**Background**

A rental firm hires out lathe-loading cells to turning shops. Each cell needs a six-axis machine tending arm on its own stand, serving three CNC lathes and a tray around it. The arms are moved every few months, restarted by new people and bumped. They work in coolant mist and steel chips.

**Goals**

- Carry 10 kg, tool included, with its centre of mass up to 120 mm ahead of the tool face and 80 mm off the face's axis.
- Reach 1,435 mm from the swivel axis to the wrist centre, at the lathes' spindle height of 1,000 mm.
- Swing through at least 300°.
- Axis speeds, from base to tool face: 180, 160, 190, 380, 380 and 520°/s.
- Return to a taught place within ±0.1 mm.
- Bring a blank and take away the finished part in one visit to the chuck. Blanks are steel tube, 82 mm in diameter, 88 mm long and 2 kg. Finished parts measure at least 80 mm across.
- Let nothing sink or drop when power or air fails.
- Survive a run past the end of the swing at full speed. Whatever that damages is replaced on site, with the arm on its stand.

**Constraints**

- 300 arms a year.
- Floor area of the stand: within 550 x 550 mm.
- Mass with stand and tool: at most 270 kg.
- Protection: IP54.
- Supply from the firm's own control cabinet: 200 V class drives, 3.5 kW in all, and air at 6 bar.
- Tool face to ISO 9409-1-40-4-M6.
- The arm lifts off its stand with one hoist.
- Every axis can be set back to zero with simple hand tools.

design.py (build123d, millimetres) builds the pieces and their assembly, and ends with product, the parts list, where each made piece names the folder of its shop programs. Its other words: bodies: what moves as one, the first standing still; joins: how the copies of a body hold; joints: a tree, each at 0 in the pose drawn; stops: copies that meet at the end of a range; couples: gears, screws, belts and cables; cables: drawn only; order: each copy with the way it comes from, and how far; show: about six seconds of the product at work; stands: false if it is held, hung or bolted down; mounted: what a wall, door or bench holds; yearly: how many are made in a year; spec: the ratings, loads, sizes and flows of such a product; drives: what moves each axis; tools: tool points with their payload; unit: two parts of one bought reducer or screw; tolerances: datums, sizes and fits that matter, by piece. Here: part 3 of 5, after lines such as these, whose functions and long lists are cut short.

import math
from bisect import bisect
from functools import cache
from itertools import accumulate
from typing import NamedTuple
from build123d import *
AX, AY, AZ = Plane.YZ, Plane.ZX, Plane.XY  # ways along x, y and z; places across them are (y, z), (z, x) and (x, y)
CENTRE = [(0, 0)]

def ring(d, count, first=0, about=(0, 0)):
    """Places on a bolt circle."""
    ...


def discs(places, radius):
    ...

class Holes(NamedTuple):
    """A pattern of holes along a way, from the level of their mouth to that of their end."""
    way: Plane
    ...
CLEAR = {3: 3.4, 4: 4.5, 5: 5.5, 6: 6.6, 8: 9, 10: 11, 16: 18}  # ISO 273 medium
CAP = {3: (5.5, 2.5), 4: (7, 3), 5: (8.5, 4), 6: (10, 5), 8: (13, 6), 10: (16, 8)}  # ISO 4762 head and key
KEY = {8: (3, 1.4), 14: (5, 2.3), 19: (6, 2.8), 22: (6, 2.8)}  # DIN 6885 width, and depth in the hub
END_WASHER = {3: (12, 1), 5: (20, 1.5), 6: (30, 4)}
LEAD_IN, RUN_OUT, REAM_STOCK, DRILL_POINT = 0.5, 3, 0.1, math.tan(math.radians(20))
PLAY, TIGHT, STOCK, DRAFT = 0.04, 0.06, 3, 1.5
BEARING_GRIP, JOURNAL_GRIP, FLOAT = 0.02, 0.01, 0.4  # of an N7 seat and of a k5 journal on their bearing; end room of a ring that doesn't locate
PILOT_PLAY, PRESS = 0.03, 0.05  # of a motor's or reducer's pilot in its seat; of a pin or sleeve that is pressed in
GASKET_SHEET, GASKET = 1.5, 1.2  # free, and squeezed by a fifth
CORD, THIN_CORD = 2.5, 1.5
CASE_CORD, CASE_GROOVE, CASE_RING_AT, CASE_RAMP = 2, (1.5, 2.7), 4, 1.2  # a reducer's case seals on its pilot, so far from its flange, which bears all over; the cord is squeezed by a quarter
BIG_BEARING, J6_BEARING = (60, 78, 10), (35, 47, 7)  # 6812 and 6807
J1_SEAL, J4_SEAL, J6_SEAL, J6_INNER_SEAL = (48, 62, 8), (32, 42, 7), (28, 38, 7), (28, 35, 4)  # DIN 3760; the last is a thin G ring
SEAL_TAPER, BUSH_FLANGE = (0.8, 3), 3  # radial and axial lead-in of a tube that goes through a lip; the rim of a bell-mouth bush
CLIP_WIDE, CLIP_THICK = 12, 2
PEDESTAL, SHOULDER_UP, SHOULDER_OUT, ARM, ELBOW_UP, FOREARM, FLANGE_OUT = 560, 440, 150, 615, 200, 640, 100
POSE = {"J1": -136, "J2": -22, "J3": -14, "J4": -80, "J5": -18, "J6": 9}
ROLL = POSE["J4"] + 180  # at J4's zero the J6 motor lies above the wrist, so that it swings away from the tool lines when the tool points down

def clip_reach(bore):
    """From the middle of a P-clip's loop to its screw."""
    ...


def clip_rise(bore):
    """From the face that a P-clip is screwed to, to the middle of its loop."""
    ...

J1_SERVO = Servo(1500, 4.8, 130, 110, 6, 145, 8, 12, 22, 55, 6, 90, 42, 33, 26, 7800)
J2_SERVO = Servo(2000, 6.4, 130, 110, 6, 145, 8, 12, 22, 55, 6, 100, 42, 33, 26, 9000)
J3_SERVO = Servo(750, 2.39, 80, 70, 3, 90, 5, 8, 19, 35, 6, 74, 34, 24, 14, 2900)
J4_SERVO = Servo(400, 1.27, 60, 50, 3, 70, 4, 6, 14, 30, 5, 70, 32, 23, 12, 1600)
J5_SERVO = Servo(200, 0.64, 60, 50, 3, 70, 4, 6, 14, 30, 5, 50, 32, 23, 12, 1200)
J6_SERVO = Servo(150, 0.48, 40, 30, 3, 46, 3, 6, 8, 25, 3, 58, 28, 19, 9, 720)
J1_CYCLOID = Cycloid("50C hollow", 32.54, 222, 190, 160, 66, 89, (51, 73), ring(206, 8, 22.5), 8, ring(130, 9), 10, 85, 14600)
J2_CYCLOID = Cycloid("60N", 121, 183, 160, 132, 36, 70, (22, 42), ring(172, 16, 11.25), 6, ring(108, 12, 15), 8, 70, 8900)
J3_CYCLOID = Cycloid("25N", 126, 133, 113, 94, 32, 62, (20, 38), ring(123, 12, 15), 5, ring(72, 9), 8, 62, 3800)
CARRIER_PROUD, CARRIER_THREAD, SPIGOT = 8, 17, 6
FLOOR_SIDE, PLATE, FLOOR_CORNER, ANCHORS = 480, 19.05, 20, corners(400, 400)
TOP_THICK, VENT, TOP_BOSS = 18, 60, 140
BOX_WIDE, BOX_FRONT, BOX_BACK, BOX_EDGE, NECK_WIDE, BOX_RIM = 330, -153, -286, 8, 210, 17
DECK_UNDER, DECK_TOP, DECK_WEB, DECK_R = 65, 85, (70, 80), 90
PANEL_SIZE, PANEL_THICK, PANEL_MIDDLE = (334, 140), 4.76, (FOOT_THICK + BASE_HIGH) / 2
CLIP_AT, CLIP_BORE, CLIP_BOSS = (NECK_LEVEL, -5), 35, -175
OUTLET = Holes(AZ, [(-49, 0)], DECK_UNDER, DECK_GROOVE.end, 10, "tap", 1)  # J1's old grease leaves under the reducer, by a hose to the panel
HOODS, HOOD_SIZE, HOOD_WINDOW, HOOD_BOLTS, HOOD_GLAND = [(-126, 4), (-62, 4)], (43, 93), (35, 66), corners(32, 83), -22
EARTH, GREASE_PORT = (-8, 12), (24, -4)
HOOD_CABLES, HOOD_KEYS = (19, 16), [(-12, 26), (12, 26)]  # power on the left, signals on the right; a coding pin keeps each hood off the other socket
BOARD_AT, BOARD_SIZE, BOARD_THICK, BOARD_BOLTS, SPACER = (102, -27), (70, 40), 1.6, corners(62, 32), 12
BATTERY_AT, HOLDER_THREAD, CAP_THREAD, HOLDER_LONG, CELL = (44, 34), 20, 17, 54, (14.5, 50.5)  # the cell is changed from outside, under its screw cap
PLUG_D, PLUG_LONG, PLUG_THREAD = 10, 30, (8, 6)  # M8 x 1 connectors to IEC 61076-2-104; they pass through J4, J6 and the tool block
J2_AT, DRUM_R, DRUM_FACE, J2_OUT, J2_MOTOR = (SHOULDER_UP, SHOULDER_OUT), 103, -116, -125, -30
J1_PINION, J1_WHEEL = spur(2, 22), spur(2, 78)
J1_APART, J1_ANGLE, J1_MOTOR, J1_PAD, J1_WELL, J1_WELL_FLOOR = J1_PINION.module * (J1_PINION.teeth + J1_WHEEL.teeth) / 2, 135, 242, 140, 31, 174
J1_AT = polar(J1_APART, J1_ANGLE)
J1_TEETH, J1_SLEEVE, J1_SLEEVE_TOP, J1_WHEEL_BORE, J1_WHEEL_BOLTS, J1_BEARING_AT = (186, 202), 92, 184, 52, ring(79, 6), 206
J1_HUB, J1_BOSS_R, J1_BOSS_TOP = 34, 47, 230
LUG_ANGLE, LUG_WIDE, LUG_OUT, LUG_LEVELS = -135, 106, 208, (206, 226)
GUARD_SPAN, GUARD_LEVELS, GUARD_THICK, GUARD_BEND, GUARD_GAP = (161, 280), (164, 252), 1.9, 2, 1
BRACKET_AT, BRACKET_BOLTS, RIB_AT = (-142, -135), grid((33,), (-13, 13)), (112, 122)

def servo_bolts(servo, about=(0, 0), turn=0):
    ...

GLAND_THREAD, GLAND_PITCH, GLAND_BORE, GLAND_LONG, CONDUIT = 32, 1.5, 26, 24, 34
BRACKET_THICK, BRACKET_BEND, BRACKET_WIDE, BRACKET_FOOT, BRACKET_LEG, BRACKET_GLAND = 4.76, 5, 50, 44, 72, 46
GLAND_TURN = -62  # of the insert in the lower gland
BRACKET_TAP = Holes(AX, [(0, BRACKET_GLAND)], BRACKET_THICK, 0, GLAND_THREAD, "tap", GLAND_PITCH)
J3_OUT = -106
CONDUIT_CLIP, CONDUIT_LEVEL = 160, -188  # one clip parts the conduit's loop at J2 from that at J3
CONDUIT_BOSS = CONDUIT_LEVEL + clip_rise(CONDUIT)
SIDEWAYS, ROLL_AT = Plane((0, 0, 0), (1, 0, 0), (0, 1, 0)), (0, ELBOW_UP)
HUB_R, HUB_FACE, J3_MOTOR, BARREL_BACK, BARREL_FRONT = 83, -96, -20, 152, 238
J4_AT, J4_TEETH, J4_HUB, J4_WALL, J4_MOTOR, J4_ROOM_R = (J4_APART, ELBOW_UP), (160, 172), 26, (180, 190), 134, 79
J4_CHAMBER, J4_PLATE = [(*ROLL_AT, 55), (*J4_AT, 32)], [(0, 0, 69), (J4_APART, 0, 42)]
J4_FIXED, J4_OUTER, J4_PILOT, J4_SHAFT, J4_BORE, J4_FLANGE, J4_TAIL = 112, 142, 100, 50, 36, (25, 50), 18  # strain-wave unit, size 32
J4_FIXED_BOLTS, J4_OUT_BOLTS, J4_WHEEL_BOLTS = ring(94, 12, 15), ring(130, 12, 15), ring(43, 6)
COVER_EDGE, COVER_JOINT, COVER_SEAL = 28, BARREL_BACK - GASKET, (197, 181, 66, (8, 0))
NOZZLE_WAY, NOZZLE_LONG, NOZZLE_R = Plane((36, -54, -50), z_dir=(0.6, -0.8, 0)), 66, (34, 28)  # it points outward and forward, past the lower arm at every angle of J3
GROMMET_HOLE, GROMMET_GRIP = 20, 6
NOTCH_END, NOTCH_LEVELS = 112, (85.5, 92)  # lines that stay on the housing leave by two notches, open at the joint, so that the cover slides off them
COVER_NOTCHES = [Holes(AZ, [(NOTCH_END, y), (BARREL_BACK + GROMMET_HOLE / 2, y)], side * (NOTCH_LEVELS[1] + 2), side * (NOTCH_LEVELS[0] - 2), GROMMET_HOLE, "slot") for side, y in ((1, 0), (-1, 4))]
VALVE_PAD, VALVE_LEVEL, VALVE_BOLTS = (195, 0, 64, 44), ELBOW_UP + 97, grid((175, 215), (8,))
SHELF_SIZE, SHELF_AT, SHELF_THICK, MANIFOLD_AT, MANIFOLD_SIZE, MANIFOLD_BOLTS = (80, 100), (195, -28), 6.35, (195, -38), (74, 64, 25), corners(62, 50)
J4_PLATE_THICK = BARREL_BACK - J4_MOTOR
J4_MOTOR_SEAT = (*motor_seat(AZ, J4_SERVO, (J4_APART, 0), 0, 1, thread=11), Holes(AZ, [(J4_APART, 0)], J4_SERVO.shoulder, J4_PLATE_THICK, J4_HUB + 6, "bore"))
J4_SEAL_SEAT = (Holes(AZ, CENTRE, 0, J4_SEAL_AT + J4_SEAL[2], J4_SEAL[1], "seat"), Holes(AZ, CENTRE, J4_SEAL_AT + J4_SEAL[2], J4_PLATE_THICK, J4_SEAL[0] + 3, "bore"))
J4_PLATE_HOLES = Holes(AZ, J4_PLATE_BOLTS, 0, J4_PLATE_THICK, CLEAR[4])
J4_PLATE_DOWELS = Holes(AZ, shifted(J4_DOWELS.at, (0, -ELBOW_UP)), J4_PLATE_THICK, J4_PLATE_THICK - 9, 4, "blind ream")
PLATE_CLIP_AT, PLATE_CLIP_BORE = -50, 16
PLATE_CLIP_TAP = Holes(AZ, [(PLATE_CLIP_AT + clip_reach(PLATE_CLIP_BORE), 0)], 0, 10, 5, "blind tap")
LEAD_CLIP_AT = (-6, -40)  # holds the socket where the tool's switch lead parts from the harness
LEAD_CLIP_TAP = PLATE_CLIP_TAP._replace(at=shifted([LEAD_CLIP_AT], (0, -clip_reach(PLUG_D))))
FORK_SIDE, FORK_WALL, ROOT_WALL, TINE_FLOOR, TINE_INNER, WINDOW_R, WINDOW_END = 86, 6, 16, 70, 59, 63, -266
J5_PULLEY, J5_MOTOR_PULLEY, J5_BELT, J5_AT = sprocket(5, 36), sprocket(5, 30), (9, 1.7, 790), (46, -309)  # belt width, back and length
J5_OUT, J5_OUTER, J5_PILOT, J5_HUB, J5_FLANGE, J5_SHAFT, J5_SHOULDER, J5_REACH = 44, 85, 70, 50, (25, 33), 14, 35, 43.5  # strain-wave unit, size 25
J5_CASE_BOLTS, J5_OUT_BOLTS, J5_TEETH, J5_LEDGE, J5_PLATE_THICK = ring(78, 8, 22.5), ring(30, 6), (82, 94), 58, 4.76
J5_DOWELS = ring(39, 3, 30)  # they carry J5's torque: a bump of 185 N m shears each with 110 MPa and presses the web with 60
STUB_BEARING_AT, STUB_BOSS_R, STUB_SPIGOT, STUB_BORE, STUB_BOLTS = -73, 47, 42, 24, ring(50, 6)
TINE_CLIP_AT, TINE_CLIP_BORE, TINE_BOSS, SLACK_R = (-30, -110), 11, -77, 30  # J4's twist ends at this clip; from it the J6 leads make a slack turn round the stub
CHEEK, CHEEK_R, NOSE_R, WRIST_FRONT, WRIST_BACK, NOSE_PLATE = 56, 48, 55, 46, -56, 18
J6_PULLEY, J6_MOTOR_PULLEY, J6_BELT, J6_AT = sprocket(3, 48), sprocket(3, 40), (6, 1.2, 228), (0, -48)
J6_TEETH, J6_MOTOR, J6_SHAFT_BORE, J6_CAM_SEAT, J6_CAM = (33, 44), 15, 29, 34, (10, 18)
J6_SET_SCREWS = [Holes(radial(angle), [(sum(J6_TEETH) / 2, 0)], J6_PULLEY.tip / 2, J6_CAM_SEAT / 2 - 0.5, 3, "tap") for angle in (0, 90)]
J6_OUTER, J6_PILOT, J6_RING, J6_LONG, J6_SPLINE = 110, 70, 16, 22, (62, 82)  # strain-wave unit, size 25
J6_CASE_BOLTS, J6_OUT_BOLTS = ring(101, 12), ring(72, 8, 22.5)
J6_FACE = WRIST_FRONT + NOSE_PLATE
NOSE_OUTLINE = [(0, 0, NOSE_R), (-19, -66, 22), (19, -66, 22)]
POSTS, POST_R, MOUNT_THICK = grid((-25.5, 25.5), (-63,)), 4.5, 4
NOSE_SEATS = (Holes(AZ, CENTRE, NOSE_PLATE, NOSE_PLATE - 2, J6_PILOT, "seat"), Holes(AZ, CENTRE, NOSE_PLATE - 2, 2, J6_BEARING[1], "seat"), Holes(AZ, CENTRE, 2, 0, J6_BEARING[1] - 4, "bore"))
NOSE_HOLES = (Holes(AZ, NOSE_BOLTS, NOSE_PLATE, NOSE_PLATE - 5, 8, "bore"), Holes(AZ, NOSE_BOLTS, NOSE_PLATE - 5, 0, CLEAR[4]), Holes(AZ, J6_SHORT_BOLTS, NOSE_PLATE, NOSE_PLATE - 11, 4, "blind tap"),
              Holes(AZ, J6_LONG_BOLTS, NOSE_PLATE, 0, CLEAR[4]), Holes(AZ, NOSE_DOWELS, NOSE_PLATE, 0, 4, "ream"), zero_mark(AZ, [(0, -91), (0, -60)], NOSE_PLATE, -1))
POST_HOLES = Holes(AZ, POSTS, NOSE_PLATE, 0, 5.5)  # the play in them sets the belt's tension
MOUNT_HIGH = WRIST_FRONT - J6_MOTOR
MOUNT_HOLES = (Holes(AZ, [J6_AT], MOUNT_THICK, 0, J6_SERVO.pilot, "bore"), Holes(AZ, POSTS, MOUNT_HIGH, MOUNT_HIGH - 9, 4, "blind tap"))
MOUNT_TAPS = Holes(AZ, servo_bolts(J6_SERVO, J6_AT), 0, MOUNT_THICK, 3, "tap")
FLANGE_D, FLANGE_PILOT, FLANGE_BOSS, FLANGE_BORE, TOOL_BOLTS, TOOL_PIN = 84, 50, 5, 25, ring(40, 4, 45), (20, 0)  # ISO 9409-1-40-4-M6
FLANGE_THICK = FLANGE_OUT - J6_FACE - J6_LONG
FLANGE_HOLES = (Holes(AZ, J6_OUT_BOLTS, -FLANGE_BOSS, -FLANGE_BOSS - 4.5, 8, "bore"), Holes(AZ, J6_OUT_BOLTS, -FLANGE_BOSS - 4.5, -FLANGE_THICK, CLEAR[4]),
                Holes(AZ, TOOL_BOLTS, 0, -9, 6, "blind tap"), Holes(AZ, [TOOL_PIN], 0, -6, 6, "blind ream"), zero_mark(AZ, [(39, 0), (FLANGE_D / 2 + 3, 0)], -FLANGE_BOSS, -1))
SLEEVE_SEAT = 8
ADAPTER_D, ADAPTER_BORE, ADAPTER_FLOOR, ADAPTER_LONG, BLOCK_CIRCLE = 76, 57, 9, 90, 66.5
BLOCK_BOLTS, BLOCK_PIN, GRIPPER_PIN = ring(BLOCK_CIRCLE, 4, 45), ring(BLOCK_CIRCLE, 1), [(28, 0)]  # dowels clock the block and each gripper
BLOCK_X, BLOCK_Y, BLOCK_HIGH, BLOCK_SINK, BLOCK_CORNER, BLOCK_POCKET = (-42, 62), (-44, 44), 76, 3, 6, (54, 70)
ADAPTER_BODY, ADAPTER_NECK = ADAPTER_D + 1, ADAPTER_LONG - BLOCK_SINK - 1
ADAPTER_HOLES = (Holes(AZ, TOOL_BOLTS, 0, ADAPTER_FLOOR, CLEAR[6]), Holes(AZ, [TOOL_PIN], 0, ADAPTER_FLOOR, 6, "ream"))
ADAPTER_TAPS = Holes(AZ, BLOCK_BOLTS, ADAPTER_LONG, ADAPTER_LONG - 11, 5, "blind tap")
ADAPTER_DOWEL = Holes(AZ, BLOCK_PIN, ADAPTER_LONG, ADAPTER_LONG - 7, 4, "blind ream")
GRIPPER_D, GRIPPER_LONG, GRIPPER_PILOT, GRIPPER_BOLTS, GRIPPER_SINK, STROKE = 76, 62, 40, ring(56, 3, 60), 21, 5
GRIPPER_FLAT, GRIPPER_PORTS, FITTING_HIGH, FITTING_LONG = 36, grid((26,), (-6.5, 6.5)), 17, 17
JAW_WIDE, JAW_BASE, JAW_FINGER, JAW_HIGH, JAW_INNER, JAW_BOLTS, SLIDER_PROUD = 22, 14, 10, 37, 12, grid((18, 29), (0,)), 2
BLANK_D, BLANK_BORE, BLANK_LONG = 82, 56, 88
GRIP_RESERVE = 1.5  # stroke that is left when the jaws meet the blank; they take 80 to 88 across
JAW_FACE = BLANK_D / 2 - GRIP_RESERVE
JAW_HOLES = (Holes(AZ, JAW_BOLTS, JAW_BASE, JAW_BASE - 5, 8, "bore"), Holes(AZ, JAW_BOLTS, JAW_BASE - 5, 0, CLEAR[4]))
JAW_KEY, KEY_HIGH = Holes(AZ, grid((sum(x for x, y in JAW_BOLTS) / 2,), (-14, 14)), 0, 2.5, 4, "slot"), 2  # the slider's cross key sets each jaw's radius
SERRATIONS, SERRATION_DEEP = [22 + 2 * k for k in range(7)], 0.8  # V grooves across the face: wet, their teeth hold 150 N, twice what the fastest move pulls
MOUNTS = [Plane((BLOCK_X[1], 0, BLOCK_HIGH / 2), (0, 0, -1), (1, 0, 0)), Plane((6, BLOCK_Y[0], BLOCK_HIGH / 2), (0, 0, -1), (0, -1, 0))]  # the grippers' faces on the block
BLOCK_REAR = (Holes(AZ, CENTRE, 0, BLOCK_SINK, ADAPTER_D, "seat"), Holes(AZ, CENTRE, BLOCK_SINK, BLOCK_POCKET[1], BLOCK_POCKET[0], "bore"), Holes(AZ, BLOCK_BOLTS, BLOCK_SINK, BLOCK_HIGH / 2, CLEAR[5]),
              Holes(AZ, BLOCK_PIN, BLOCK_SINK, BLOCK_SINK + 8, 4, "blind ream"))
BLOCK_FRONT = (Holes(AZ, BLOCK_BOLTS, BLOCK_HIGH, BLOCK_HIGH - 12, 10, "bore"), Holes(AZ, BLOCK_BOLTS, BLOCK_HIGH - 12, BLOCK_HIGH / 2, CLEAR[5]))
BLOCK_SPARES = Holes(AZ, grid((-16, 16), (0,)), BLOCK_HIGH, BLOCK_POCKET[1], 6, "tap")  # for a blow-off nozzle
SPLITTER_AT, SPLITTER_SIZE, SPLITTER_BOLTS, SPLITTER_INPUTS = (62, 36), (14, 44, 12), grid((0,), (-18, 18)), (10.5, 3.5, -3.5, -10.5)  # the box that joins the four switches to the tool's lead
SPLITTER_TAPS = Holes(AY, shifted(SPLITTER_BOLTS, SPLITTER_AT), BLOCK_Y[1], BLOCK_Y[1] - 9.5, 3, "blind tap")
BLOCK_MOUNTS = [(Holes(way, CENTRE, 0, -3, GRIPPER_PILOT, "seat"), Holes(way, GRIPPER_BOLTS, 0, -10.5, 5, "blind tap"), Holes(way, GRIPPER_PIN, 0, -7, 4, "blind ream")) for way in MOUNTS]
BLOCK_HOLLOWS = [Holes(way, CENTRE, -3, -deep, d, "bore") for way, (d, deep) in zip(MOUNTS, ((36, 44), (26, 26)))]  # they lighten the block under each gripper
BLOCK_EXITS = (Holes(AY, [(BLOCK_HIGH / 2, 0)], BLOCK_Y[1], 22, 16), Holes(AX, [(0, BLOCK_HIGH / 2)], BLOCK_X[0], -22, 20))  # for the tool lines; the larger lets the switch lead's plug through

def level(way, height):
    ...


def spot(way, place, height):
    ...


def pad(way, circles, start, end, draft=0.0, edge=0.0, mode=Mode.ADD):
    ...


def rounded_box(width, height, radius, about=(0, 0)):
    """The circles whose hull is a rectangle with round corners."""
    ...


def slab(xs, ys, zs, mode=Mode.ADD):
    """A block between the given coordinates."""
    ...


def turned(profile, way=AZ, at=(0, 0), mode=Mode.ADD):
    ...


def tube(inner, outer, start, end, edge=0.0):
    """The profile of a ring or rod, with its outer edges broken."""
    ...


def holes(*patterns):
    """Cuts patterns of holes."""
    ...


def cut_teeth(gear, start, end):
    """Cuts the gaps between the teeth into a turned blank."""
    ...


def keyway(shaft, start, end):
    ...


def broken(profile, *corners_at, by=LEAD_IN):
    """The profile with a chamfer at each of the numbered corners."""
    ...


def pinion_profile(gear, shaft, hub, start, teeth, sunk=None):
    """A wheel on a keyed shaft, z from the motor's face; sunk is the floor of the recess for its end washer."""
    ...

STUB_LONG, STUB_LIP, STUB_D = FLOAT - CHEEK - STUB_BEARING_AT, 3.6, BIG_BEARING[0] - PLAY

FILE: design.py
STUB_PROFILE = broken([(STUB_BORE / 2, -8), ((STUB_SPIGOT - PLAY) / 2, -8), ((STUB_SPIGOT - PLAY) / 2, 0), (STUB_D / 2, 0), (STUB_D / 2, STUB_LONG), (BIG_BEARING[0] / 2 + 2.5, STUB_LONG),
                       (BIG_BEARING[0] / 2 + 2.5, STUB_LONG + STUB_LIP), (STUB_BORE / 2, STUB_LONG + STUB_LIP)], 0, 1, 3, 6, 7)
STUB_SINKS = Holes(AZ, STUB_BOLTS, STUB_LONG + STUB_LIP, STUB_LONG + STUB_LIP - 2, 8, "bore")
STUB_HOLES = Holes(AZ, STUB_BOLTS, STUB_SINKS.end, 0, CLEAR[4])


def make_stub_shaft():
    with BuildPart() as stub:
        turned(STUB_PROFILE)
        holes(STUB_SINKS, STUB_HOLES)
    return stub.part


J6_JOURNAL = (WRIST_FRONT + 2, WRIST_FRONT + 2 + 2 * J6_BEARING[2])
J6_INNER_SEAL_AT = J6_CAM[1] - J6_INNER_SEAL[2]  # in the cam's front, it keeps the reducer's grease out of the gap between shaft and sleeve
J6_JOURNAL_D, J6_CAM_D, J6_SHAFT_END = J6_BEARING[0] + JOURNAL_GRIP, J6_CAM_SEAT + TIGHT, J6_FACE + J6_INNER_SEAL_AT - 0.5
J6_SHAFT_PROFILE = broken([(J6_SHAFT_BORE / 2, J6_TEETH[0]), ((J6_CAM_SEAT - PLAY) / 2, J6_TEETH[0]), ((J6_CAM_SEAT - PLAY) / 2, J6_TEETH[1]), (J6_BEARING[0] / 2 + 1.8, J6_TEETH[1]), (J6_BEARING[0] / 2 + 1.8, J6_JOURNAL[0]),
                           (J6_JOURNAL_D / 2, J6_JOURNAL[0]), (J6_JOURNAL_D / 2, J6_JOURNAL[1] - 0.5), (J6_CAM_D / 2, J6_JOURNAL[1]), (J6_CAM_D / 2, J6_SHAFT_END), (J6_SHAFT_BORE / 2, J6_SHAFT_END)], 0, 1, 8)


def make_j6_shaft():
    with BuildPart() as shaft:
        turned(J6_SHAFT_PROFILE)
    return shaft.part


# Hollow tool flange to ISO 9409-1-40-4-M6: spigot 50, recess 25 H7, four M6 and a 6 mm pin on a 40 circle.
FLANGE_PROFILE = broken([(J6_SEAL[0] / 2, -FLANGE_THICK - 2), ((J6_SPLINE[0] - PLAY) / 2, -FLANGE_THICK - 2), ((J6_SPLINE[0] - PLAY) / 2, -FLANGE_THICK), (FLANGE_D / 2, -FLANGE_THICK), (FLANGE_D / 2, -FLANGE_BOSS),
                         ((FLANGE_PILOT - PLAY) / 2, -FLANGE_BOSS), ((FLANGE_PILOT - PLAY) / 2, 0), (FLANGE_BORE / 2, 0), (FLANGE_BORE / 2, SLEEVE_SEAT - FLANGE_THICK - 2), (J6_SEAL[0] / 2, SLEEVE_SEAT - FLANGE_THICK - 2)], 0, 1, 4, 6, 7)


def make_tool_flange():
    with BuildPart() as flange:
        turned(FLANGE_PROFILE)
        holes(*FLANGE_HOLES)
    return flange.part


ADAPTER_PROFILE = broken([(FLANGE_BORE / 2, 0), (FLANGE_PILOT / 2, 0), (FLANGE_PILOT / 2, 1 - FLANGE_BOSS), (ADAPTER_BODY / 2, 1 - FLANGE_BOSS), (ADAPTER_BODY / 2, ADAPTER_NECK), ((ADAPTER_D - PLAY) / 2, ADAPTER_NECK),
                          ((ADAPTER_D - PLAY) / 2, ADAPTER_LONG), (ADAPTER_BORE / 2, ADAPTER_LONG), (ADAPTER_BORE / 2, ADAPTER_FLOOR), (FLANGE_BORE / 2, ADAPTER_FLOOR)], 2, 3, 6, 7)


def make_tool_adapter():
    with BuildPart() as adapter:
        turned(ADAPTER_PROFILE)
        holes(*ADAPTER_HOLES, ADAPTER_TAPS, ADAPTER_DOWEL)
    return adapter.part


# ---------------------------------------------------------------- milled pieces

def make_j4_motor_plate():
    with BuildPart() as plate:
        pad(AZ, J4_PLATE, 0, J4_PLATE_THICK)
        holes(*J4_MOTOR_SEAT, *J4_SEAL_SEAT, J4_PLATE_HOLES, J4_PLATE_DOWELS, PLATE_CLIP_TAP, LEAD_CLIP_TAP)
    return plate.part


def make_bearing_plate():
    with BuildPart() as plate:
        pad(AZ, NOSE_OUTLINE, 0, NOSE_PLATE)
        holes(*NOSE_SEATS, *NOSE_HOLES, POST_HOLES)
    return plate.part


MOUNT_OUTLINE = rounded_box(61, 41, 4, J6_AT)


def make_j6_motor_mount():
    with BuildPart() as mount:
        pad(AZ, MOUNT_OUTLINE, 0, MOUNT_THICK)
        for post in POSTS:
            pad(AZ, [(*post, POST_R)], MOUNT_THICK, MOUNT_HIGH)
        holes(*MOUNT_HOLES, MOUNT_TAPS)
    return mount.part


BLOCK_OUTLINE = rounded_box(BLOCK_X[1] - BLOCK_X[0], BLOCK_Y[1] - BLOCK_Y[0], BLOCK_CORNER, (sum(BLOCK_X) / 2, sum(BLOCK_Y) / 2))


def make_tool_block():
    with BuildPart() as block:
        pad(AZ, BLOCK_OUTLINE, 0, BLOCK_HIGH)
        holes(*BLOCK_REAR, *BLOCK_FRONT, BLOCK_SPARES, SPLITTER_TAPS, *BLOCK_MOUNTS[0], *BLOCK_MOUNTS[1], *BLOCK_HOLLOWS, *BLOCK_EXITS)
    return block.part


JAW_OUTLINE = rounded_box(JAW_FACE + JAW_FINGER - JAW_INNER, JAW_WIDE, 2, ((JAW_FACE + JAW_FINGER + JAW_INNER) / 2, 0))


def make_jaw():
    """An L-shaped finger, x from the gripper's axis."""
    with BuildPart() as jaw:
        pad(AZ, JAW_OUTLINE, 0, JAW_HIGH)
        slab((0, JAW_FACE), (-JAW_WIDE, JAW_WIDE), (JAW_BASE, JAW_HIGH), Mode.SUBTRACT)
        holes(*JAW_HOLES, JAW_KEY)
        with BuildSketch(Plane.XZ):
            with Locations([(JAW_FACE, z) for z in SERRATIONS]):
                RegularPolygon(SERRATION_DEEP, 4)
        extrude(amount=JAW_WIDE, both=True, mode=Mode.SUBTRACT)
    return jaw.part


# ---------------------------------------------------------------- bought parts, with the outer and mounting sizes of their class; their insides are only outlined

def pilot_size(d):
    """A pilot's diameter: the play comes off it."""
    return d - PILOT_PLAY


def hexagon(across_flats, start, end, mode=Mode.ADD):
    extrude(level(AZ, start) * Face(Wire.make_polygon(ring(across_flats / math.cos(math.pi / 6), 6))), amount=end - start, dir=(0, 0, 1), mode=mode)


def lathed(profile):
    with BuildPart() as part:
        turned(profile)
    return part.part


@cache
def make_cap_screw(d, long):
    head, key = CAP[d]
    with BuildPart() as screw:
        turned([(0, -long), (d / 2 - 0.4, -long), (d / 2, 0.4 - long), (d / 2, 0), (head / 2, 0), (head / 2, 0.9 * d), (head / 2 - 0.1 * d, d), (0, d)])
        hexagon(key, 0.45 * d, d, Mode.SUBTRACT)
    return screw.part


def make_hex_bolt(long):
    with BuildPart() as bolt:
        turned(tube(0, 16, -long, 0))
        hexagon(24, 0, 10)
    return bolt.part


def make_anchor():
    """A wedge anchor with its washer and nut; z = 0 is the top of the floor plate, and what is in the floor is left off"""
    with BuildPart() as anchor:
        turned(tube(0, 16, -PLATE, 30, 1))
        turned(tube(0, 30, 0, 3))
        hexagon(24, 3, 17.8)
    return anchor.part


def make_grub(d, long):
    """A set screw, or a plug of that shape."""
    with BuildPart() as grub:
        turned(tube(0, d, -long, 0, d / 12))
        hexagon(d / 2, -0.39 * long, 0, Mode.SUBTRACT)
    return grub.part


def make_earth_nut():
    with BuildPart() as nut:
        hexagon(10, 0, 5.2)
        turned(tube(0, 6, 0, 5.2), mode=Mode.SUBTRACT)
    return nut.part


def make_washer(bore, outer, thick):
    return lathed(tube(bore, outer, 0, thick))


def make_dowel(d, long):
    return lathed(tube(0, d, 0, long, d / 10))


def make_o_ring(bore, cord=CORD):
    with BuildPart() as o_ring:
        Torus((bore + cord) / 2, cord / 2)
    return o_ring.part


def race(size):
    return size[0] + 0.32 * (size[1] - size[0])


def make_inner_ring(size):
    return lathed(tube(size[0], race(size), 0, size[2]))


def make_outer_ring(size):
    return lathed(tube(race(size) + 0.4, size[1], 0, size[2], 0.3))


def make_lip_seal(size):
    shaft, outer, wide = size[0] / 2, size[1] / 2, size[2]
    case, lip, back = (outer - shaft) / 4, 0.4 * (outer - shaft), wide / 4
    return lathed([(shaft + 0.8, 0), (outer, 0), (outer, wide), (outer - case, wide), (outer - case, back), (shaft + lip, back), (shaft + lip, wide - 1), (shaft, wide - 2)])


def make_bush(seal, long, rim, bore):
    """A bell mouth that stands still before a turning sleeve, and is narrower than its bore."""
    return lathed([(bore / 2, long), (seal[1] / 2 - LEAD_IN, long), (seal[1] / 2, long - LEAD_IN), (seal[1] / 2, 0), (rim / 2, 0), (rim / 2, -BUSH_FLANGE), (bore / 2, -BUSH_FLANGE, min(rim / 2 - bore / 2, long + BUSH_FLANGE) - 1)])


def make_insert(hole, long, squeeze, lines, lip=2.5):
    """A rubber plug that seals and grips each line (diameter, place); the slits that the lines are laid in by aren't drawn"""
    with BuildPart() as insert:
        turned([(0, -long), (hole / 2 - 0.3, -long), (hole / 2 + squeeze, 2 - long), (hole / 2 + squeeze, 0), (hole / 2 + lip, 0), (hole / 2 + lip, 3, 1), (0, 3)])
        holes(*(Holes(AZ, [place], 3, -long, d) for d, place in lines))
    return insert.part


def make_slot_grommet():
    """It is opened round its lines, and the cover's notch slides over it; the membrane that closes round them isn't drawn"""
    low, high = NOTCH_LEVELS
    outline = lambda r: discs([(0, 0), (BARREL_BACK - NOTCH_END, 0)], GROMMET_HOLE / 2 + r)
    with BuildPart() as grommet:
        pad(AZ, outline(0.2), low, high)
        pad(AZ, outline(2.5), high, high + 2)
        pad(AZ, outline(2.5), low - 2, low)
        slab((COVER_JOINT - NOTCH_END, 80), (-20, 20), (low - 2, high + 2), Mode.SUBTRACT)
        holes(Holes(AZ, CENTRE, high + 2, low - 2, GROMMET_HOLE - 4))
    return grommet.part


def make_grommet(hole, grip):
    """A lip outside the wall and a barb behind it; the membrane that closes round the leads isn't drawn"""
    r = hole / 2
    return lathed([(r - 2, -grip - 2), (r - 0.4, -grip - 2), (r + 0.8, -grip), (r + 0.2, -grip), (r + 0.2, 0), (r + 3, 0), (r + 3, 2.5, 1), (r - 2, 2.5)])


def make_clip(bore):
    """A cushioned loop round the y axis, under its lug, whose face is z = 0."""
    with BuildPart() as clip:
        turned(tube(bore, bore + 2 * CLIP_THICK, -CLIP_WIDE / 2, CLIP_WIDE / 2), AY, (-clip_rise(bore), 0))
        slab((0, clip_reach(bore) + CLIP_WIDE / 2), (-CLIP_WIDE / 2, CLIP_WIDE / 2), (-CLIP_THICK, 0))
        holes(Holes(AZ, [(clip_reach(bore), 0)], 0, -CLIP_THICK, CLEAR[5]))
    return clip.part


def make_gland():
    with BuildPart() as gland:
        turned([(GLAND_BORE / 2, -11), (GLAND_THREAD / 2, -11), (GLAND_THREAD / 2, 0), (20, 0), (20, GLAND_LONG, 2), (CONDUIT / 2 + 0.3, GLAND_LONG), (CONDUIT / 2 + 0.3, 8), (GLAND_BORE / 2, 8)])
        with BuildPart():
            hexagon(41, 0, 7)
            turned(tube(0, GLAND_BORE, 0, 7), mode=Mode.SUBTRACT)
    return gland.part


def servo_body(servo, start, end):
    """The motor's square body, its corners drawn in for the screws."""
    reach = servo.circle / 2 / math.sqrt(2) - CAP[servo.screw][0] / 2 - 1
    pad(AZ, rounded_box(servo.side, 2 * reach, 2), start, end)
    pad(AZ, rounded_box(2 * reach, servo.side, 2), start, end)
    pad(AZ, rounded_box(2 * reach + 2, 2 * reach + 2, 1), start, end)


def plug_place(servo, encoder):
    """Where a lead leaves its angled plug, toward the shaft's end."""
    return (servo.side / 5 * (1 if encoder else -1), (servo.side + servo.plug) / 2 + 1, -servo.stator - (servo.brake if encoder else 0) + servo.plug * 0.4)


def servo_plug(servo, encoder):
    x, y, z = plug_place(servo, encoder)
    turned(tube(0, servo.plug, z - 1.6 * servo.plug, z, 1), at=(x, y))
    turned(tube(0, servo.plug * 0.8, servo.side * 0.25, y), AY, (z - 1.05 * servo.plug, x))


def make_servo_stator(servo):
    with BuildPart() as stator:
        pad(AZ, rounded_box(servo.side, servo.side, servo.side / 14), -servo.flange, 0)
        servo_body(servo, -servo.stator, -servo.flange)
        turned(tube(0, pilot_size(servo.pilot), 0, servo.spigot))
        turned([(0, -servo.stator), (servo.side * 0.27, -servo.stator), (servo.side * 0.27, -servo.flange), (servo.shaft / 2 + 3.2, -servo.flange), (servo.shaft / 2 + 3.2, servo.spigot), (0, servo.spigot)], mode=Mode.SUBTRACT)
        holes(Holes(AZ, servo_bolts(servo), 0, -servo.flange, CLEAR[servo.screw]))
    return stator.part

def keyed_end(shaft, shoulder, reach, screw):
    """A shaft's end with its key and tapped centre."""
    wide, deep = KEY[shaft]
    turned(tube(0, shaft - PLAY / 2, shoulder - 1, reach, 0.5))
    slab((shaft / 2 - 2, shaft / 2 + deep - 0.3), (-(wide - PLAY) / 2, (wide - PLAY) / 2), (shoulder + 1.5, reach - 1))
    turned(tube(0, screw, reach - 3 * screw, reach), mode=Mode.SUBTRACT)


def make_servo_rotor(servo):
    drum, neck, back = servo.side * 0.27 - 0.5, servo.shaft / 2 + 3, -servo.stator - servo.brake
    with BuildPart() as rotor:
        turned([(0, back - 8), (servo.shaft / 2, back - 8), (servo.shaft / 2, 3 - servo.stator), (drum, 3 - servo.stator), (drum, -servo.flange - 3), (neck, -servo.flange - 3), (neck, servo.shoulder), (0, servo.shoulder)])
        keyed_end(servo.shaft, servo.shoulder, servo.reach, servo.end_screw)
    return rotor.part


def make_servo_brake(servo):
    with BuildPart() as brake:
        servo_body(servo, -servo.stator - servo.brake, -servo.stator)
        servo_plug(servo, False)
        turned(tube(0, servo.shaft + 0.2, -servo.stator - servo.brake, -servo.stator), mode=Mode.SUBTRACT)
    return brake.part


def make_servo_encoder(servo):
    face = -servo.stator - servo.brake
    with BuildPart() as encoder:
        turned([(0, face), (servo.side * 0.4, face), (servo.side * 0.38, face - servo.encoder, servo.side / 16), (0, face - servo.encoder)])
        servo_plug(servo, True)
        turned(tube(0, servo.shaft + 0.4, face - 9, face), mode=Mode.SUBTRACT)
    return encoder.part


def cycloid_rooms(unit):
    """Radius of the pin ring, and the levels of the two main bearings."""
    top = unit.case_end
    return unit.carrier / 2 + 5, (CARRIER_THREAD - 3, CARRIER_THREAD + 5), (top - 11, top - 3), top


def make_cycloid_case(unit):
    pins, low, high, top = cycloid_rooms(unit)
    pilot, lip = pilot_size(unit.pilot) / 2, unit.carrier / 2 + 0.2
    with BuildPart() as case:
        turned([(lip, CARRIER_PROUD), (pilot, CARRIER_PROUD), (pilot, unit.flange[0]), (unit.outer / 2, unit.flange[0]), (unit.outer / 2, unit.flange[1]), (pilot, unit.flange[1]), (pilot, top - 1), (pilot - 1, top),
                (lip, top), (lip, high[1]), (pins, high[1]), (pins, low[0]), (lip, low[0])])
        turned(tube(unit.ring_bore, unit.outer, *(unit.flange[1] + CASE_RING_AT + side * CASE_GROOVE[1] / 2 for side in (-1, 1))), mode=Mode.SUBTRACT)
        holes(Holes(AZ, unit.case_bolts, *unit.flange, CLEAR[unit.case_screw]))
    return case.part


def make_cycloid_carrier(unit):
    pins, low, high, top = cycloid_rooms(unit)
    with BuildPart() as carrier:
        turned(tube(unit.bore, pilot_size(unit.carrier), 0, low[1], 0.5))
        turned(tube(unit.bore, pilot_size(unit.carrier), high[0], unit.long, 0.5))
        for post in ring((unit.bore + unit.carrier) / 2, 3):
            turned(tube(0, (unit.carrier - unit.bore) / 4, low[1], high[0]), at=post)
        holes(Holes(AZ, unit.out_bolts, 0, CARRIER_THREAD + 1, unit.out_screw, "tap"))
    return carrier.part


def make_main_bearing(unit):
    pins, low, *_ = cycloid_rooms(unit)
    return lathed(tube(unit.carrier + 0.1, 2 * pins, 0, low[1] - low[0]))


def disc_thick(unit):
    pins, low, high, top = cycloid_rooms(unit)
    return (high[0] - low[1]) / 2


def make_cycloid_disc(unit):
    """One of the two discs, off centre by its crank; its lobes are not drawn"""
    with BuildPart() as disc:
        turned(tube(unit.bore + 4, 2 * cycloid_rooms(unit)[0] - 3, 0.2, disc_thick(unit) - 0.2), at=(1.2, 0))
        holes(Holes(AZ, ring((unit.bore + unit.carrier) / 2, 3), 0, disc_thick(unit), (unit.carrier - unit.bore) / 4 + 3))
    return disc.part


def make_input_gear(servo):
    """The reducer's long input gear, z from the motor's face; its teeth are not drawn"""
    unit, long = (J2_CYCLOID, J2_MOTOR - J2_OUT) if servo is J2_SERVO else (J3_CYCLOID, J3_MOTOR - J3_OUT)
    socket = unit.bore / 2 - 1
    with BuildPart() as gear:
        turned([(servo.shaft / 2, servo.shoulder), (socket, servo.shoulder), (socket, servo.reach + 8), (11, servo.reach + 12), (11, long - 3), (6, long - 3), (6, servo.reach + 10), (3.3, servo.reach + 10),
                (3.3, servo.reach + 1), (servo.shaft / 2, servo.reach + 1)])
        keyway(servo.shaft, servo.shoulder, servo.reach)
    return gear.part


def make_j1_input_sleeve():
    top, under, bore = J1_SLEEVE_TOP - DECK_TOP, J1_CYCLOID.long + 1, J1_WHEEL_BORE / 2
    with BuildPart() as sleeve:
        turned([(bore, 10), (J1_CYCLOID.bore / 2 - 0.1, 10), (J1_CYCLOID.bore / 2 - 0.1, under), ((J1_SLEEVE - PLAY) / 2, under), ((J1_SLEEVE - PLAY) / 2, top), (bore, top)])
        holes(Holes(AZ, J1_WHEEL_BOLTS, top, under, 5, "tap"))
    return sleeve.part


def make_j4_circular_spline():
    with BuildPart() as spline:
        turned([(25.2, 0), (pilot_size(J4_FIXED) / 2, 0), (pilot_size(J4_FIXED) / 2, 24), (48, 24), (48, 40), (41, 40), (41, 6), (25.2, 6)])
        holes(Holes(AZ, J4_FIXED_BOLTS, 0, 13, 5, "tap"))
    return spline.part


def make_j4_flexspline():
    low, high = J4_FLANGE
    with BuildPart() as spline:
        turned([(25.2, 42), (40, 42), (40, 8), (40.8, 8), (40.8, 42), (57, 42), (57, low), (J4_OUTER / 2, low), (J4_OUTER / 2, high), ((J4_PILOT - PLAY) / 2, high), ((J4_PILOT - PLAY) / 2, high + 4), (25.2, high + 4)])
        holes(Holes(AZ, J4_OUT_BOLTS, low, high, CLEAR[5]))
    return spline.part


def make_j4_wave_generator():
    with BuildPart() as cam:
        turned([(J4_BORE / 2, -J4_TAIL), ((J4_SHAFT - PLAY) / 2, -J4_TAIL), ((J4_SHAFT - PLAY) / 2, 9), (39.8, 9), (39.8, 21), (J4_SHAFT / 2, 21), (J4_SHAFT / 2, 50), (J4_BORE / 2, 50)])
        holes(Holes(AZ, J4_WHEEL_BOLTS, -J4_TAIL, 9 - J4_TAIL, 3, "tap"))
    return cam.part


def make_j5_circular_spline():
    low, high = J5_FLANGE
    with BuildPart() as case:
        turned([(31, 5), ((J5_PILOT - PLAY) / 2, 5), ((J5_PILOT - PLAY) / 2, low), (J5_OUTER / 2, low), (J5_OUTER / 2, high), (24, high), (24, high + 1), (10.2, high + 1), (10.2, 30), (28, 30), (28, 13), (31, 13)])
        holes(Holes(AZ, J5_CASE_BOLTS, low, high, CLEAR[4]))
    return case.part


def make_j5_flexspline():
    with BuildPart() as spline:
        turned([(0, 0), ((J5_HUB - PLAY) / 2, 0), ((J5_HUB - PLAY) / 2, 13.5), (27.8, 13.5), (27.8, 29), (27, 29), (27, 15), (0, 15)])
        holes(Holes(AZ, J5_OUT_BOLTS, 0, 12, 5, "tap"), Holes(AZ, J5_DOWELS, 0, 9, 6, "blind ream"))
    return spline.part


def make_j5_wave_generator():
    with BuildPart() as cam:
        turned([(0, 19), (26.8, 19), (26.8, 28), (10, 28), (10, J5_SHOULDER), (0, J5_SHOULDER)])
        keyed_end(J5_SHAFT, J5_SHOULDER, J5_REACH, 5)
    return cam.part


def make_j6_flexspline():
    with BuildPart() as spline:
        turned([(21.5, -2), ((J6_PILOT - PLAY) / 2, -2), ((J6_PILOT - PLAY) / 2, 0), (J6_OUTER / 2, 0), (J6_OUTER / 2, J6_RING - 1), (J6_OUTER / 2 - 1, J6_RING), (46, J6_RING), (46, 2), (30.8, 2), (30.8, 19), (30, 19), (30, 2), (21.5, 2)])
        holes(Holes(AZ, J6_CASE_BOLTS, 0, J6_RING, CLEAR[4]))
    return spline.part


def make_j6_circular_spline():
    with BuildPart() as spline:
        turned(tube(*J6_SPLINE, 3, J6_LONG))
        holes(Holes(AZ, J6_OUT_BOLTS, J6_LONG, J6_LONG - 10, 4, "tap"))
    return spline.part


def make_j6_wave_generator():
    return lathed([(J6_CAM_SEAT / 2, -2), (19.3, -2), (19.3, J6_CAM[0]), (29.8, J6_CAM[0]), (29.8, J6_CAM[1]), (J6_INNER_SEAL[1] / 2, J6_CAM[1]),
                   (J6_INNER_SEAL[1] / 2, J6_INNER_SEAL_AT), (J6_CAM_SEAT / 2, J6_INNER_SEAL_AT)])


def make_crossed_roller(inner, outer, start, end):
    return lathed(tube(inner, outer, start, end))


def make_motor_pulley(gear, servo, teeth):
    """A flanged stock pulley, bored and keyed; z from the motor's face."""
    sunk, recess = servo.reach + 0.5, END_WASHER[servo.end_screw][0] / 2 + 1
    rim, hub = gear.tip / 2 + 2.2, servo.shaft / 2 + 6
    with BuildPart() as pulley:
        turned([(servo.shaft / 2, servo.shoulder), (hub, servo.shoulder), (hub, teeth[0]), (rim, teeth[0]), (rim, teeth[0] + 1), (gear.tip / 2, teeth[0] + 1), (gear.tip / 2, teeth[1] - 1), (rim, teeth[1] - 1), (rim, teeth[1]),
                (recess, teeth[1]), (recess, sunk), (servo.shaft / 2, sunk)])
        cut_teeth(gear, teeth[0] + 1, teeth[1] - 1)
        keyway(servo.shaft, 0, sunk)
    return pulley.part


def make_j5_pulley():
    teeth, sunk = [y - J5_OUT for y in J5_TEETH], J5_REACH + 0.5
    with BuildPart() as pulley:
        turned(pinion_profile(J5_PULLEY, J5_SHAFT, J4_HUB, J5_SHOULDER, teeth, sunk))
        cut_teeth(J5_PULLEY, *teeth)
        keyway(J5_SHAFT, 0, sunk)
    return pulley.part


def make_j6_pulley():
    with BuildPart() as pulley:
        turned(tube(J6_CAM_SEAT, J6_PULLEY.tip, *J6_TEETH, 0.4))
        cut_teeth(J6_PULLEY, *J6_TEETH)
        holes(*J6_SET_SCREWS)
    return pulley.part


def make_belt(belt, driven, driver, apart):
    """The belt's back, lying on the tips of both pulleys; its teeth are not drawn"""
    wheels = [(0, 0, driven.tip / 2), (*apart, driver.tip / 2)]
    with BuildPart() as band:
        pad(AZ, [(u, v, r + belt[1]) for u, v, r in wheels], -belt[0] / 2, belt[0] / 2)
        pad(AZ, wheels, -belt[0] / 2, belt[0] / 2, mode=Mode.SUBTRACT)
    return band.part


def make_panel_socket(k):
    with BuildPart() as socket:
        pad(AZ, rounded_box(*HOOD_SIZE, 4), 0, 4)
        pad(AZ, rounded_box(HOOD_SIZE[0], 72, 5), 4, 26)
        pad(AZ, rounded_box(HOOD_WINDOW[0] - 1, HOOD_WINDOW[1] - 2, 2), 0, -14)
        turned(tube(0, 4, 26, 36, 0.5), at=HOOD_KEYS[k])
        for end in (1, -1):  # the two latch levers
            slab((-11, 11), (end * 36, end * 39), (14, 42))
            slab((-11, 11), (end * 39, end * 45), (39, 42))
        holes(Holes(AZ, HOOD_BOLTS, 4, 0, CLEAR[4]))
    return socket.part


def make_hood(k):
    with BuildPart() as hood:
        pad(AZ, rounded_box(HOOD_SIZE[0], 72, 5), 26, 70, 2, 4)
        for side in (1, -1):
            slab((side * 20, side * 24), (-8, 8), (26.5, 40))
        with Locations((0, HOOD_GLAND)):
            add(lathed([(0, 62), (13, 62), (13, 84, 2), (HOOD_CABLES[k] / 2 + 0.2, 84), (HOOD_CABLES[k] / 2 + 0.2, 76), (0, 76)]))
        holes(Holes(AZ, [HOOD_KEYS[k]], 26, 37, 4.4))
    return hood.part


def make_fitting(thread, across, body, long, bore):
    """A bulkhead fitting that screws into the panel."""
    with BuildPart() as fitting:
        turned(tube(0, thread, -9, 0, 0.5))
        hexagon(across, 0, 6)
        turned(tube(0, body, 6, long, 1))
        turned(tube(0, bore, -9 if bore < 9 else 8, long), mode=Mode.SUBTRACT)
    return fitting.part


SOCKET_BORE, SOCKET_LONG, DRAIN_LONG, DRAIN_HIGH = 18, 22, 16, 14


def make_socket_cap():
    return lathed([(0, -8), (SOCKET_BORE / 2, -8), (SOCKET_BORE / 2, 0), (12.5, 0), (12.5, 6, 1.5), (0, 6)])


def make_drain_elbow():
    """A swivelling push-in elbow; its hose leaves toward -y."""
    with BuildPart() as fitting:
        turned(tube(0, OUTLET.d, -8, 0, 0.5))
        hexagon(13, 0, 5)
        turned(tube(0, 12, 5, DRAIN_HIGH))
        turned(tube(0, 14, -FITTING_LONG, 7, 1), AY, (DRAIN_HIGH, 0))
        turned(tube(0, 6, -8, DRAIN_HIGH), mode=Mode.SUBTRACT)
        turned(tube(0, 8.1, -FITTING_LONG, 3), AY, (DRAIN_HIGH, 0), Mode.SUBTRACT)
    return fitting.part


def make_spacer(d, across, long, stud, thread):
    with BuildPart() as spacer:
        hexagon(across, 0, long)
        turned(tube(0, d, -stud, 0))
        turned(tube(0, d, long - thread, long), mode=Mode.SUBTRACT)
    return spacer.part


CELL_FLOOR, HOLDER_HEAD = 3 - HOLDER_LONG, 10


def make_battery_holder():
    with BuildPart() as holder:
        turned([(0, -HOLDER_LONG), (HOLDER_THREAD / 2 - 1, -HOLDER_LONG), (HOLDER_THREAD / 2 - 1, -9), (HOLDER_THREAD / 2, -8), (HOLDER_THREAD / 2, 0), (0, 0)])
        hexagon(24, 0, HOLDER_HEAD)
        turned([(0, CELL_FLOOR), (CELL[0] / 2 + 0.2, CELL_FLOOR), (CELL[0] / 2 + 0.2, 1), (CAP_THREAD / 2, 1), (CAP_THREAD / 2, HOLDER_HEAD), (0, HOLDER_HEAD)], mode=Mode.SUBTRACT)
    return holder.part


def make_battery_cap():
    """Its sprung contact is drawn as a plain stud"""
    return lathed([(0, CELL_FLOOR + CELL[1]), (3, CELL_FLOOR + CELL[1]), (3, 3), (CAP_THREAD / 2, 3), (CAP_THREAD / 2, HOLDER_HEAD), (11, HOLDER_HEAD), (11, HOLDER_HEAD + 9, 2), (0, HOLDER_HEAD + 9)])


def make_battery():
    return lathed([(0, 0), (CELL[0] / 2, 0), (CELL[0] / 2, CELL[1] - 1.5, 0.5), (2.2, CELL[1] - 1.5), (2.2, CELL[1]), (0, CELL[1])])


VALVE_PORTS = [(-MANIFOLD_SIZE[0] / 2 - 12, y, 12) for y in (-25, -14, -5, 4, 13)]


def make_manifold():
    with BuildPart() as manifold:
        pad(AZ, rounded_box(*MANIFOLD_SIZE[:2], 3), 0, MANIFOLD_SIZE[2])
        for x, y, z in VALVE_PORTS:
            turned(tube(0, 12 if y < -15 else 8, x, x + 13, 0.8), AX, (y, z))
        for y in (-14, 14):
            turned(tube(0, 12, MANIFOLD_SIZE[0] / 2, MANIFOLD_SIZE[0] / 2 + 10, 2), AX, (y, 12))  # silencers
        holes(Holes(AZ, MANIFOLD_BOLTS, MANIFOLD_SIZE[2], 0, CLEAR[4]))
    return manifold.part


def make_valve():
    with BuildPart() as valve:
        pad(AZ, rounded_box(22, 56, 2, (0, 12)), 0, 34, 0, 1.5)
        pad(AZ, rounded_box(23, 28, 3, (0, -30)), 1, 36, 0, 2)
        pad(AZ, rounded_box(20, 26, 4, (0, -26)), 36, 56, 2, 4)
        turned(tube(0, 14, -50, -44, 1), AY, (18, 0))
        turned(tube(0, 15, 34, 50, 2), at=(0, 18))
    return valve.part


SLIDER_SPAN, SLIDER_WIDE, SLIDER_FOOT, SLIDER_DEEP = (12, 34), 12, (17, 4), 14
# Each switch slides in a T-slot and is clamped by its set screw. The wedge moves the piston 2.4 for each mm of a jaw, so the switch for "open" stands 8.4 above that for "part held"; shut empty, neither is on
SWITCH_ANGLES, SWITCH_SLOT, SWITCH_WIDE, SWITCH_LONG, SWITCH_SCREW = (160, 200), (GRIPPER_D / 2 - 6, GRIPPER_D / 2 - 2), (7, 4), 22, 7
WEDGE, SWITCH_OPEN = 2.4, 36
SWITCH_LEVELS = (SWITCH_OPEN, SWITCH_OPEN - WEDGE * (STROKE - GRIP_RESERVE))
SWITCH_TAP = Holes(AX, [(0, SWITCH_SCREW)], GRIPPER_D / 2 + 1, SWITCH_SLOT[0] + 0.2, 3, "tap")
PORT_TAPS = [Holes(AY, GRIPPER_PORTS, side * GRIPPER_FLAT, side * (GRIPPER_FLAT - 5), 5, "tap") for side in (1, -1)]


def make_gripper_body():
    floor = GRIPPER_LONG - SLIDER_DEEP
    with BuildPart() as gripper:
        turned(tube(0, GRIPPER_D, 0, GRIPPER_LONG, 1))
        turned(tube(0, GRIPPER_PILOT - PLAY, -2.5, 0))
        for side in (1, -1):
            slab((-20, 20), (side * GRIPPER_FLAT, side * GRIPPER_D), (18, 34), Mode.SUBTRACT)
        for angle in SWITCH_ANGLES:
            with Locations(Rot(0, 0, angle)):
                for wide, out in zip(SWITCH_WIDE, (SWITCH_SLOT[1], GRIPPER_D)):
                    slab((SWITCH_SLOT[0], out), (-wide / 2 - 0.1, wide / 2 + 0.1), (0, GRIPPER_LONG), Mode.SUBTRACT)
        holes(*PORT_TAPS, Holes(AZ, GRIPPER_PIN, 0, 8, 4, "blind ream"))
        with PolarLocations(0, 3):
            slab((SLIDER_SPAN[0], GRIPPER_D), (-SLIDER_WIDE / 2 - PLAY, SLIDER_WIDE / 2 + PLAY), (floor, GRIPPER_LONG), Mode.SUBTRACT)
            slab((SLIDER_SPAN[0], SLIDER_SPAN[0] + 15 + STROKE), (-SLIDER_FOOT[0] / 2 - PLAY, SLIDER_FOOT[0] / 2 + PLAY), (floor, floor + SLIDER_FOOT[1] + 2 * PLAY), Mode.SUBTRACT)
        holes(Holes(AZ, GRIPPER_BOLTS, GRIPPER_LONG, GRIPPER_LONG - GRIPPER_SINK, 10, "bore"), Holes(AZ, GRIPPER_BOLTS, GRIPPER_LONG, 0, CLEAR[5]))
    return gripper.part


def make_base_jaw():
    floor, top = GRIPPER_LONG - SLIDER_DEEP + PLAY, GRIPPER_LONG + SLIDER_PROUD
    with BuildPart() as slider:
        slab(SLIDER_SPAN, (-SLIDER_WIDE / 2, SLIDER_WIDE / 2), (floor, top))
        slab((SLIDER_SPAN[0], SLIDER_SPAN[0] + 15), (-SLIDER_FOOT[0] / 2, SLIDER_FOOT[0] / 2), (floor, floor + SLIDER_FOOT[1]))
        slab([JAW_KEY.at[0][0] + side * pilot_size(JAW_KEY.d) / 2 for side in (-1, 1)], (-SLIDER_WIDE / 2, SLIDER_WIDE / 2), (top, top + KEY_HIGH))
        holes(Holes(AZ, JAW_BOLTS, top, top - 9, 4, "tap"))
    return slider.part


def make_jaw_switch():
    """z = 0 is where it senses the piston's magnet; the set screw lifts its shoulders against the slot's lips."""
    with BuildPart() as switch:
        for wide, out in zip(SWITCH_WIDE, (SWITCH_SLOT[1], SWITCH_TAP.mouth)):
            slab((SWITCH_TAP.end, out), (-wide / 2, wide / 2), (-SWITCH_LONG / 2, SWITCH_LONG / 2))
        holes(SWITCH_TAP)
    return switch.part


def make_splitter():
    wide, long, high = SPLITTER_SIZE
    with BuildPart() as box:
        pad(AZ, rounded_box(wide, long, 2), 0, high, 0, 1)
        turned(tube(0, PLUG_THREAD[0], -long / 2 - PLUG_THREAD[1], -long / 2, 0.5), AY, (high / 2, 0))
        for y in SPLITTER_INPUTS:
            turned(tube(0, 6, wide / 2 - 1, wide / 2 + 4, 0.5), AX, (y, high / 2))
        holes(Holes(AZ, SPLITTER_BOLTS, high, 0, CLEAR[3]))
    return box.part


def make_lead_socket():
    return lathed([(0, -PLUG_LONG), (PLUG_D / 2 - 1.5, -PLUG_LONG), (PLUG_D / 2, 6 - PLUG_LONG), (PLUG_D / 2, 0), (PLUG_THREAD[0] / 2, 0), (PLUG_THREAD[0] / 2, PLUG_THREAD[1]), (0, PLUG_THREAD[1])])


def make_lead_plug():
    """Its coupling nut turns freely on it, and is drawn as one with it"""
    d, deep = PLUG_THREAD[0], PLUG_THREAD[1] + 1
    return lathed([(d / 2, 0), (PLUG_D / 2, 0), (PLUG_D / 2, PLUG_LONG - 8), (PLUG_D / 2 - 1.5, PLUG_LONG), (0, PLUG_LONG), (0, deep), (d / 2, deep)])


def make_elbow_fitting():
    """A swivelling push-in elbow; its tube leaves toward -y."""
    with BuildPart() as fitting:
        turned(tube(0, 5, -4, 0, 0.4))
        hexagon(8, 0, 5)
        turned(tube(0, 8, 5, FITTING_HIGH))
        turned(tube(0, 10, -FITTING_LONG, 5, 1), AY, (FITTING_HIGH, 0))
        turned(tube(0, 2, -4, FITTING_HIGH), mode=Mode.SUBTRACT)
        turned(tube(0, 4.1, -FITTING_LONG, 1), AY, (FITTING_HIGH, 0), Mode.SUBTRACT)
    return fitting.part


def make_blank():
    return lathed(broken(tube(BLANK_BORE, BLANK_D, 0, BLANK_LONG), 0, 1, 2, 3, by=2))


# ---------------------------------------------------------------- where everything stands

def stand(way, place, height, sign=1, turn=0):
    """A place on a way, with z along it or against it."""
    return Location(Plane(spot(way, place, height), way.x_dir, way.z_dir * sign)) * Rot(0, 0, turn)


def heads(frame, pattern, grip=0.0):
    """Places for screws that go into a pattern of holes, their heads so far before its mouth."""
    out = 1 if pattern.mouth > pattern.end else -1
    return [frame * stand(pattern.way, p, pattern.mouth + out * grip, out) for p in pattern.at]


def point(frame, *xyz):
    return tuple((frame * Pos(*xyz)).position)


def toward(frame, x=0, y=0, z=1):
    return tuple(((frame * Pos(x, y, z)).position - frame.position).normalized())


FLOOR, FLIP = Location(), Rot(180, 0, 0)
BASE = Pos(0, 0, PEDESTAL)
SWIVEL = BASE * Rot(0, 0, 90 + POSE["J1"])
LOWER = SWIVEL * Pos(SHOULDER_OUT, 0, SHOULDER_UP) * Rot(0, POSE["J2"] - 90, 0)
ELBOW = LOWER * Pos(ARM, 0, 0) * Rot(0, 90 - POSE["J3"], 0)
FORK = ELBOW * Pos(FOREARM, 0, ELBOW_UP) * Rot(ROLL, 0, 0)
WRIST = FORK * Rot(0, POSE["J5"], 0)
TOOL = WRIST * Pos(FLANGE_OUT, 0, 0) * Rot(0, 90, 0) * Rot(0, 0, POSE["J6"])

TOP_PLATE = BASE * Pos(0, 0, -TOP_THICK)
PANEL = BASE * Location(Plane((0, BOX_BACK - GASKET, PANEL_MIDDLE), (1, 0, 0), (0, -1, 0)))
PANEL_FACE, BOARD, BATTERY = PANEL * Pos(0, 0, PANEL_THICK), PANEL * Pos(*BOARD_AT, -SPACER) * FLIP, PANEL * Pos(*BATTERY_AT, PANEL_THICK)
GUARD, BRACKET = SWIVEL * Rot(0, 0, LUG_ANGLE) * Pos(GUARD_SPAN[0], 0, GUARD_LEVELS[0]), SWIVEL * Pos(*BRACKET_AT, LUG_LEVELS[1])
COVER, J4_PLATE_AT = ELBOW * Pos(0, 0, ELBOW_UP), ELBOW * stand(AX, ROLL_AT, J4_MOTOR)
GLANDS = [BRACKET * stand(AX, BRACKET_TAP.at[0], BRACKET_THICK), COVER * stand(NOZZLE_WAY, (0, 0), NOZZLE_LONG)]
TUBE_CAP, GLAND_INSERT = SWIVEL * Pos(0, 0, J1_BOSS_TOP), GLANDS[0] * stand(AZ, (0, 0), -11, -1, GLAND_TURN)
NOTCHES = [COVER * stand(AZ, notch.at[0], 0, side) for notch, side in zip(COVER_NOTCHES, (1, -1))]
DRAIN, DRAIN_PORT = BASE * stand(AZ, OUTLET.at[0], DECK_UNDER, -1, 180), PANEL_FACE * Pos(*GREASE_PORT)
CLIPS = {"base": BASE * stand(AY, CLIP_AT, CLIP_BOSS), "plate": J4_PLATE_AT * Pos(PLATE_CLIP_AT, 0, 0), "lead": J4_PLATE_AT * Pos(*LEAD_CLIP_AT) * Rot(0, 0, -90),
         "conduit": LOWER * stand(AY, (0, CONDUIT_CLIP), CONDUIT_BOSS), "tine": FORK * stand(AY, TINE_CLIP_AT, TINE_BOSS)}
SHELF, MANIFOLD = ELBOW * Pos(*SHELF_AT, VALVE_LEVEL), ELBOW * Pos(*MANIFOLD_AT, VALVE_LEVEL + SHELF_THICK)
SIDES = [FORK * Location(Plane((0, side * (FORK_SIDE + GASKET), 0), (1, 0, 0), (0, side, 0))) for side in (1, -1)]
NOSE, MOUNT, STUB = WRIST * stand(AX, (0, 0), WRIST_FRONT), WRIST * stand(AX, (0, 0), J6_MOTOR), WRIST * stand(AY, (0, 0), -CHEEK, -1)
STUB_INSERT = STUB * stand(AZ, (0, 0), -8, -1, 90)
BLOCK = TOOL * Pos(0, 0, ADAPTER_LONG - BLOCK_SINK)
GRIPPERS = [BLOCK * Location(way) for way in MOUNTS]
SLIDERS = [gripper * Rot(0, 0, angle) * Pos(opened, 0, 0) for gripper, opened in zip(GRIPPERS, (GRIP_RESERVE, STROKE)) for angle in (0, 120, 240)]
FITTINGS = [gripper * stand(AY, port, side * GRIPPER_FLAT, side, -90) for gripper, side in zip(GRIPPERS, (1, -1)) for port in GRIPPER_PORTS]
PORT_PLUGS = [gripper * stand(AY, port, side * GRIPPER_FLAT, side) for gripper, side in zip(GRIPPERS, (-1, 1)) for port in GRIPPER_PORTS]
SPLITTER, TOOL_INSERT = BLOCK * stand(AY, SPLITTER_AT, BLOCK_Y[1]), TOOL * Pos(0, 0, ADAPTER_FLOOR)
LEAD_PLUGS = [CLIPS["lead"] * stand(AY, (-clip_rise(PLUG_D), 0), CLIP_WIDE), SPLITTER * stand(AY, (SPLITTER_SIZE[2] / 2, 0), -SPLITTER_SIZE[1] / 2, -1)]
SWITCHES = [gripper * Rot(0, 0, angle) * Pos(0, 0, height) for gripper in GRIPPERS for angle, height in zip(SWITCH_ANGLES, SWITCH_LEVELS)]
JAWS = [slider * Pos(0, 0, GRIPPER_LONG + SLIDER_PROUD) for slider in SLIDERS]

SERVOS = {"J1": J1_SERVO, "J2": J2_SERVO, "J3": J3_SERVO, "J4": J4_SERVO, "J5": J5_SERVO, "J6": J6_SERVO}
MOTOR = {"J1": SWIVEL * stand(AZ, J1_AT, J1_MOTOR, -1, -J1_ANGLE), "J2": SWIVEL * stand(AY, J2_AT, J2_MOTOR, -1), "J3": ELBOW * stand(AY, (0, 0), J3_MOTOR, -1, -90),
         "J4": ELBOW * stand(AX, J4_AT, J4_MOTOR), "J5": FORK * stand(AY, J5_AT, J5_LEDGE, 1, 90), "J6": WRIST * stand(AX, J6_AT, J6_MOTOR, 1, 90)}
ROTOR = {**MOTOR, "J1": MOTOR["J1"] * Rot(0, 0, 180), "J4": MOTOR["J4"] * Rot(0, 0, 180)}
CYCLOIDS = {"J1": J1_CYCLOID, "J2": J2_CYCLOID, "J3": J3_CYCLOID}
CASE = {"J1": SWIVEL * Pos(0, 0, DECK_TOP), "J2": SWIVEL * stand(AY, J2_AT, J2_OUT), "J3": ELBOW * stand(AY, (0, 0), J3_OUT),
        "J4": ELBOW * stand(AX, ROLL_AT, J4_WALL[1]), "J5": FORK * stand(AY, (0, 0), J5_OUT), "J6": WRIST * stand(AX, (0, 0), J6_FACE)}
OUTPUT = {"J1": BASE * Pos(0, 0, DECK_TOP), "J2": LOWER * stand(AY, (0, 0), J2_OUT), "J3": LOWER * stand(AY, (0, ARM), J3_OUT),
          "J4": FORK * stand(AX, (0, 0), J4_WALL[1] - FOREARM), "J5": WRIST * stand(AY, (0, 0), J5_OUT), "J6": TOOL * Pos(0, 0, J6_FACE - FLANGE_OUT)}
J1_INPUT = CASE["J1"] * Rot(0, 0, J1_ANGLE + 180 / J1_WHEEL.teeth)
J1_GEAR = J1_INPUT * Pos(0, 0, J1_SLEEVE_TOP - DECK_TOP)
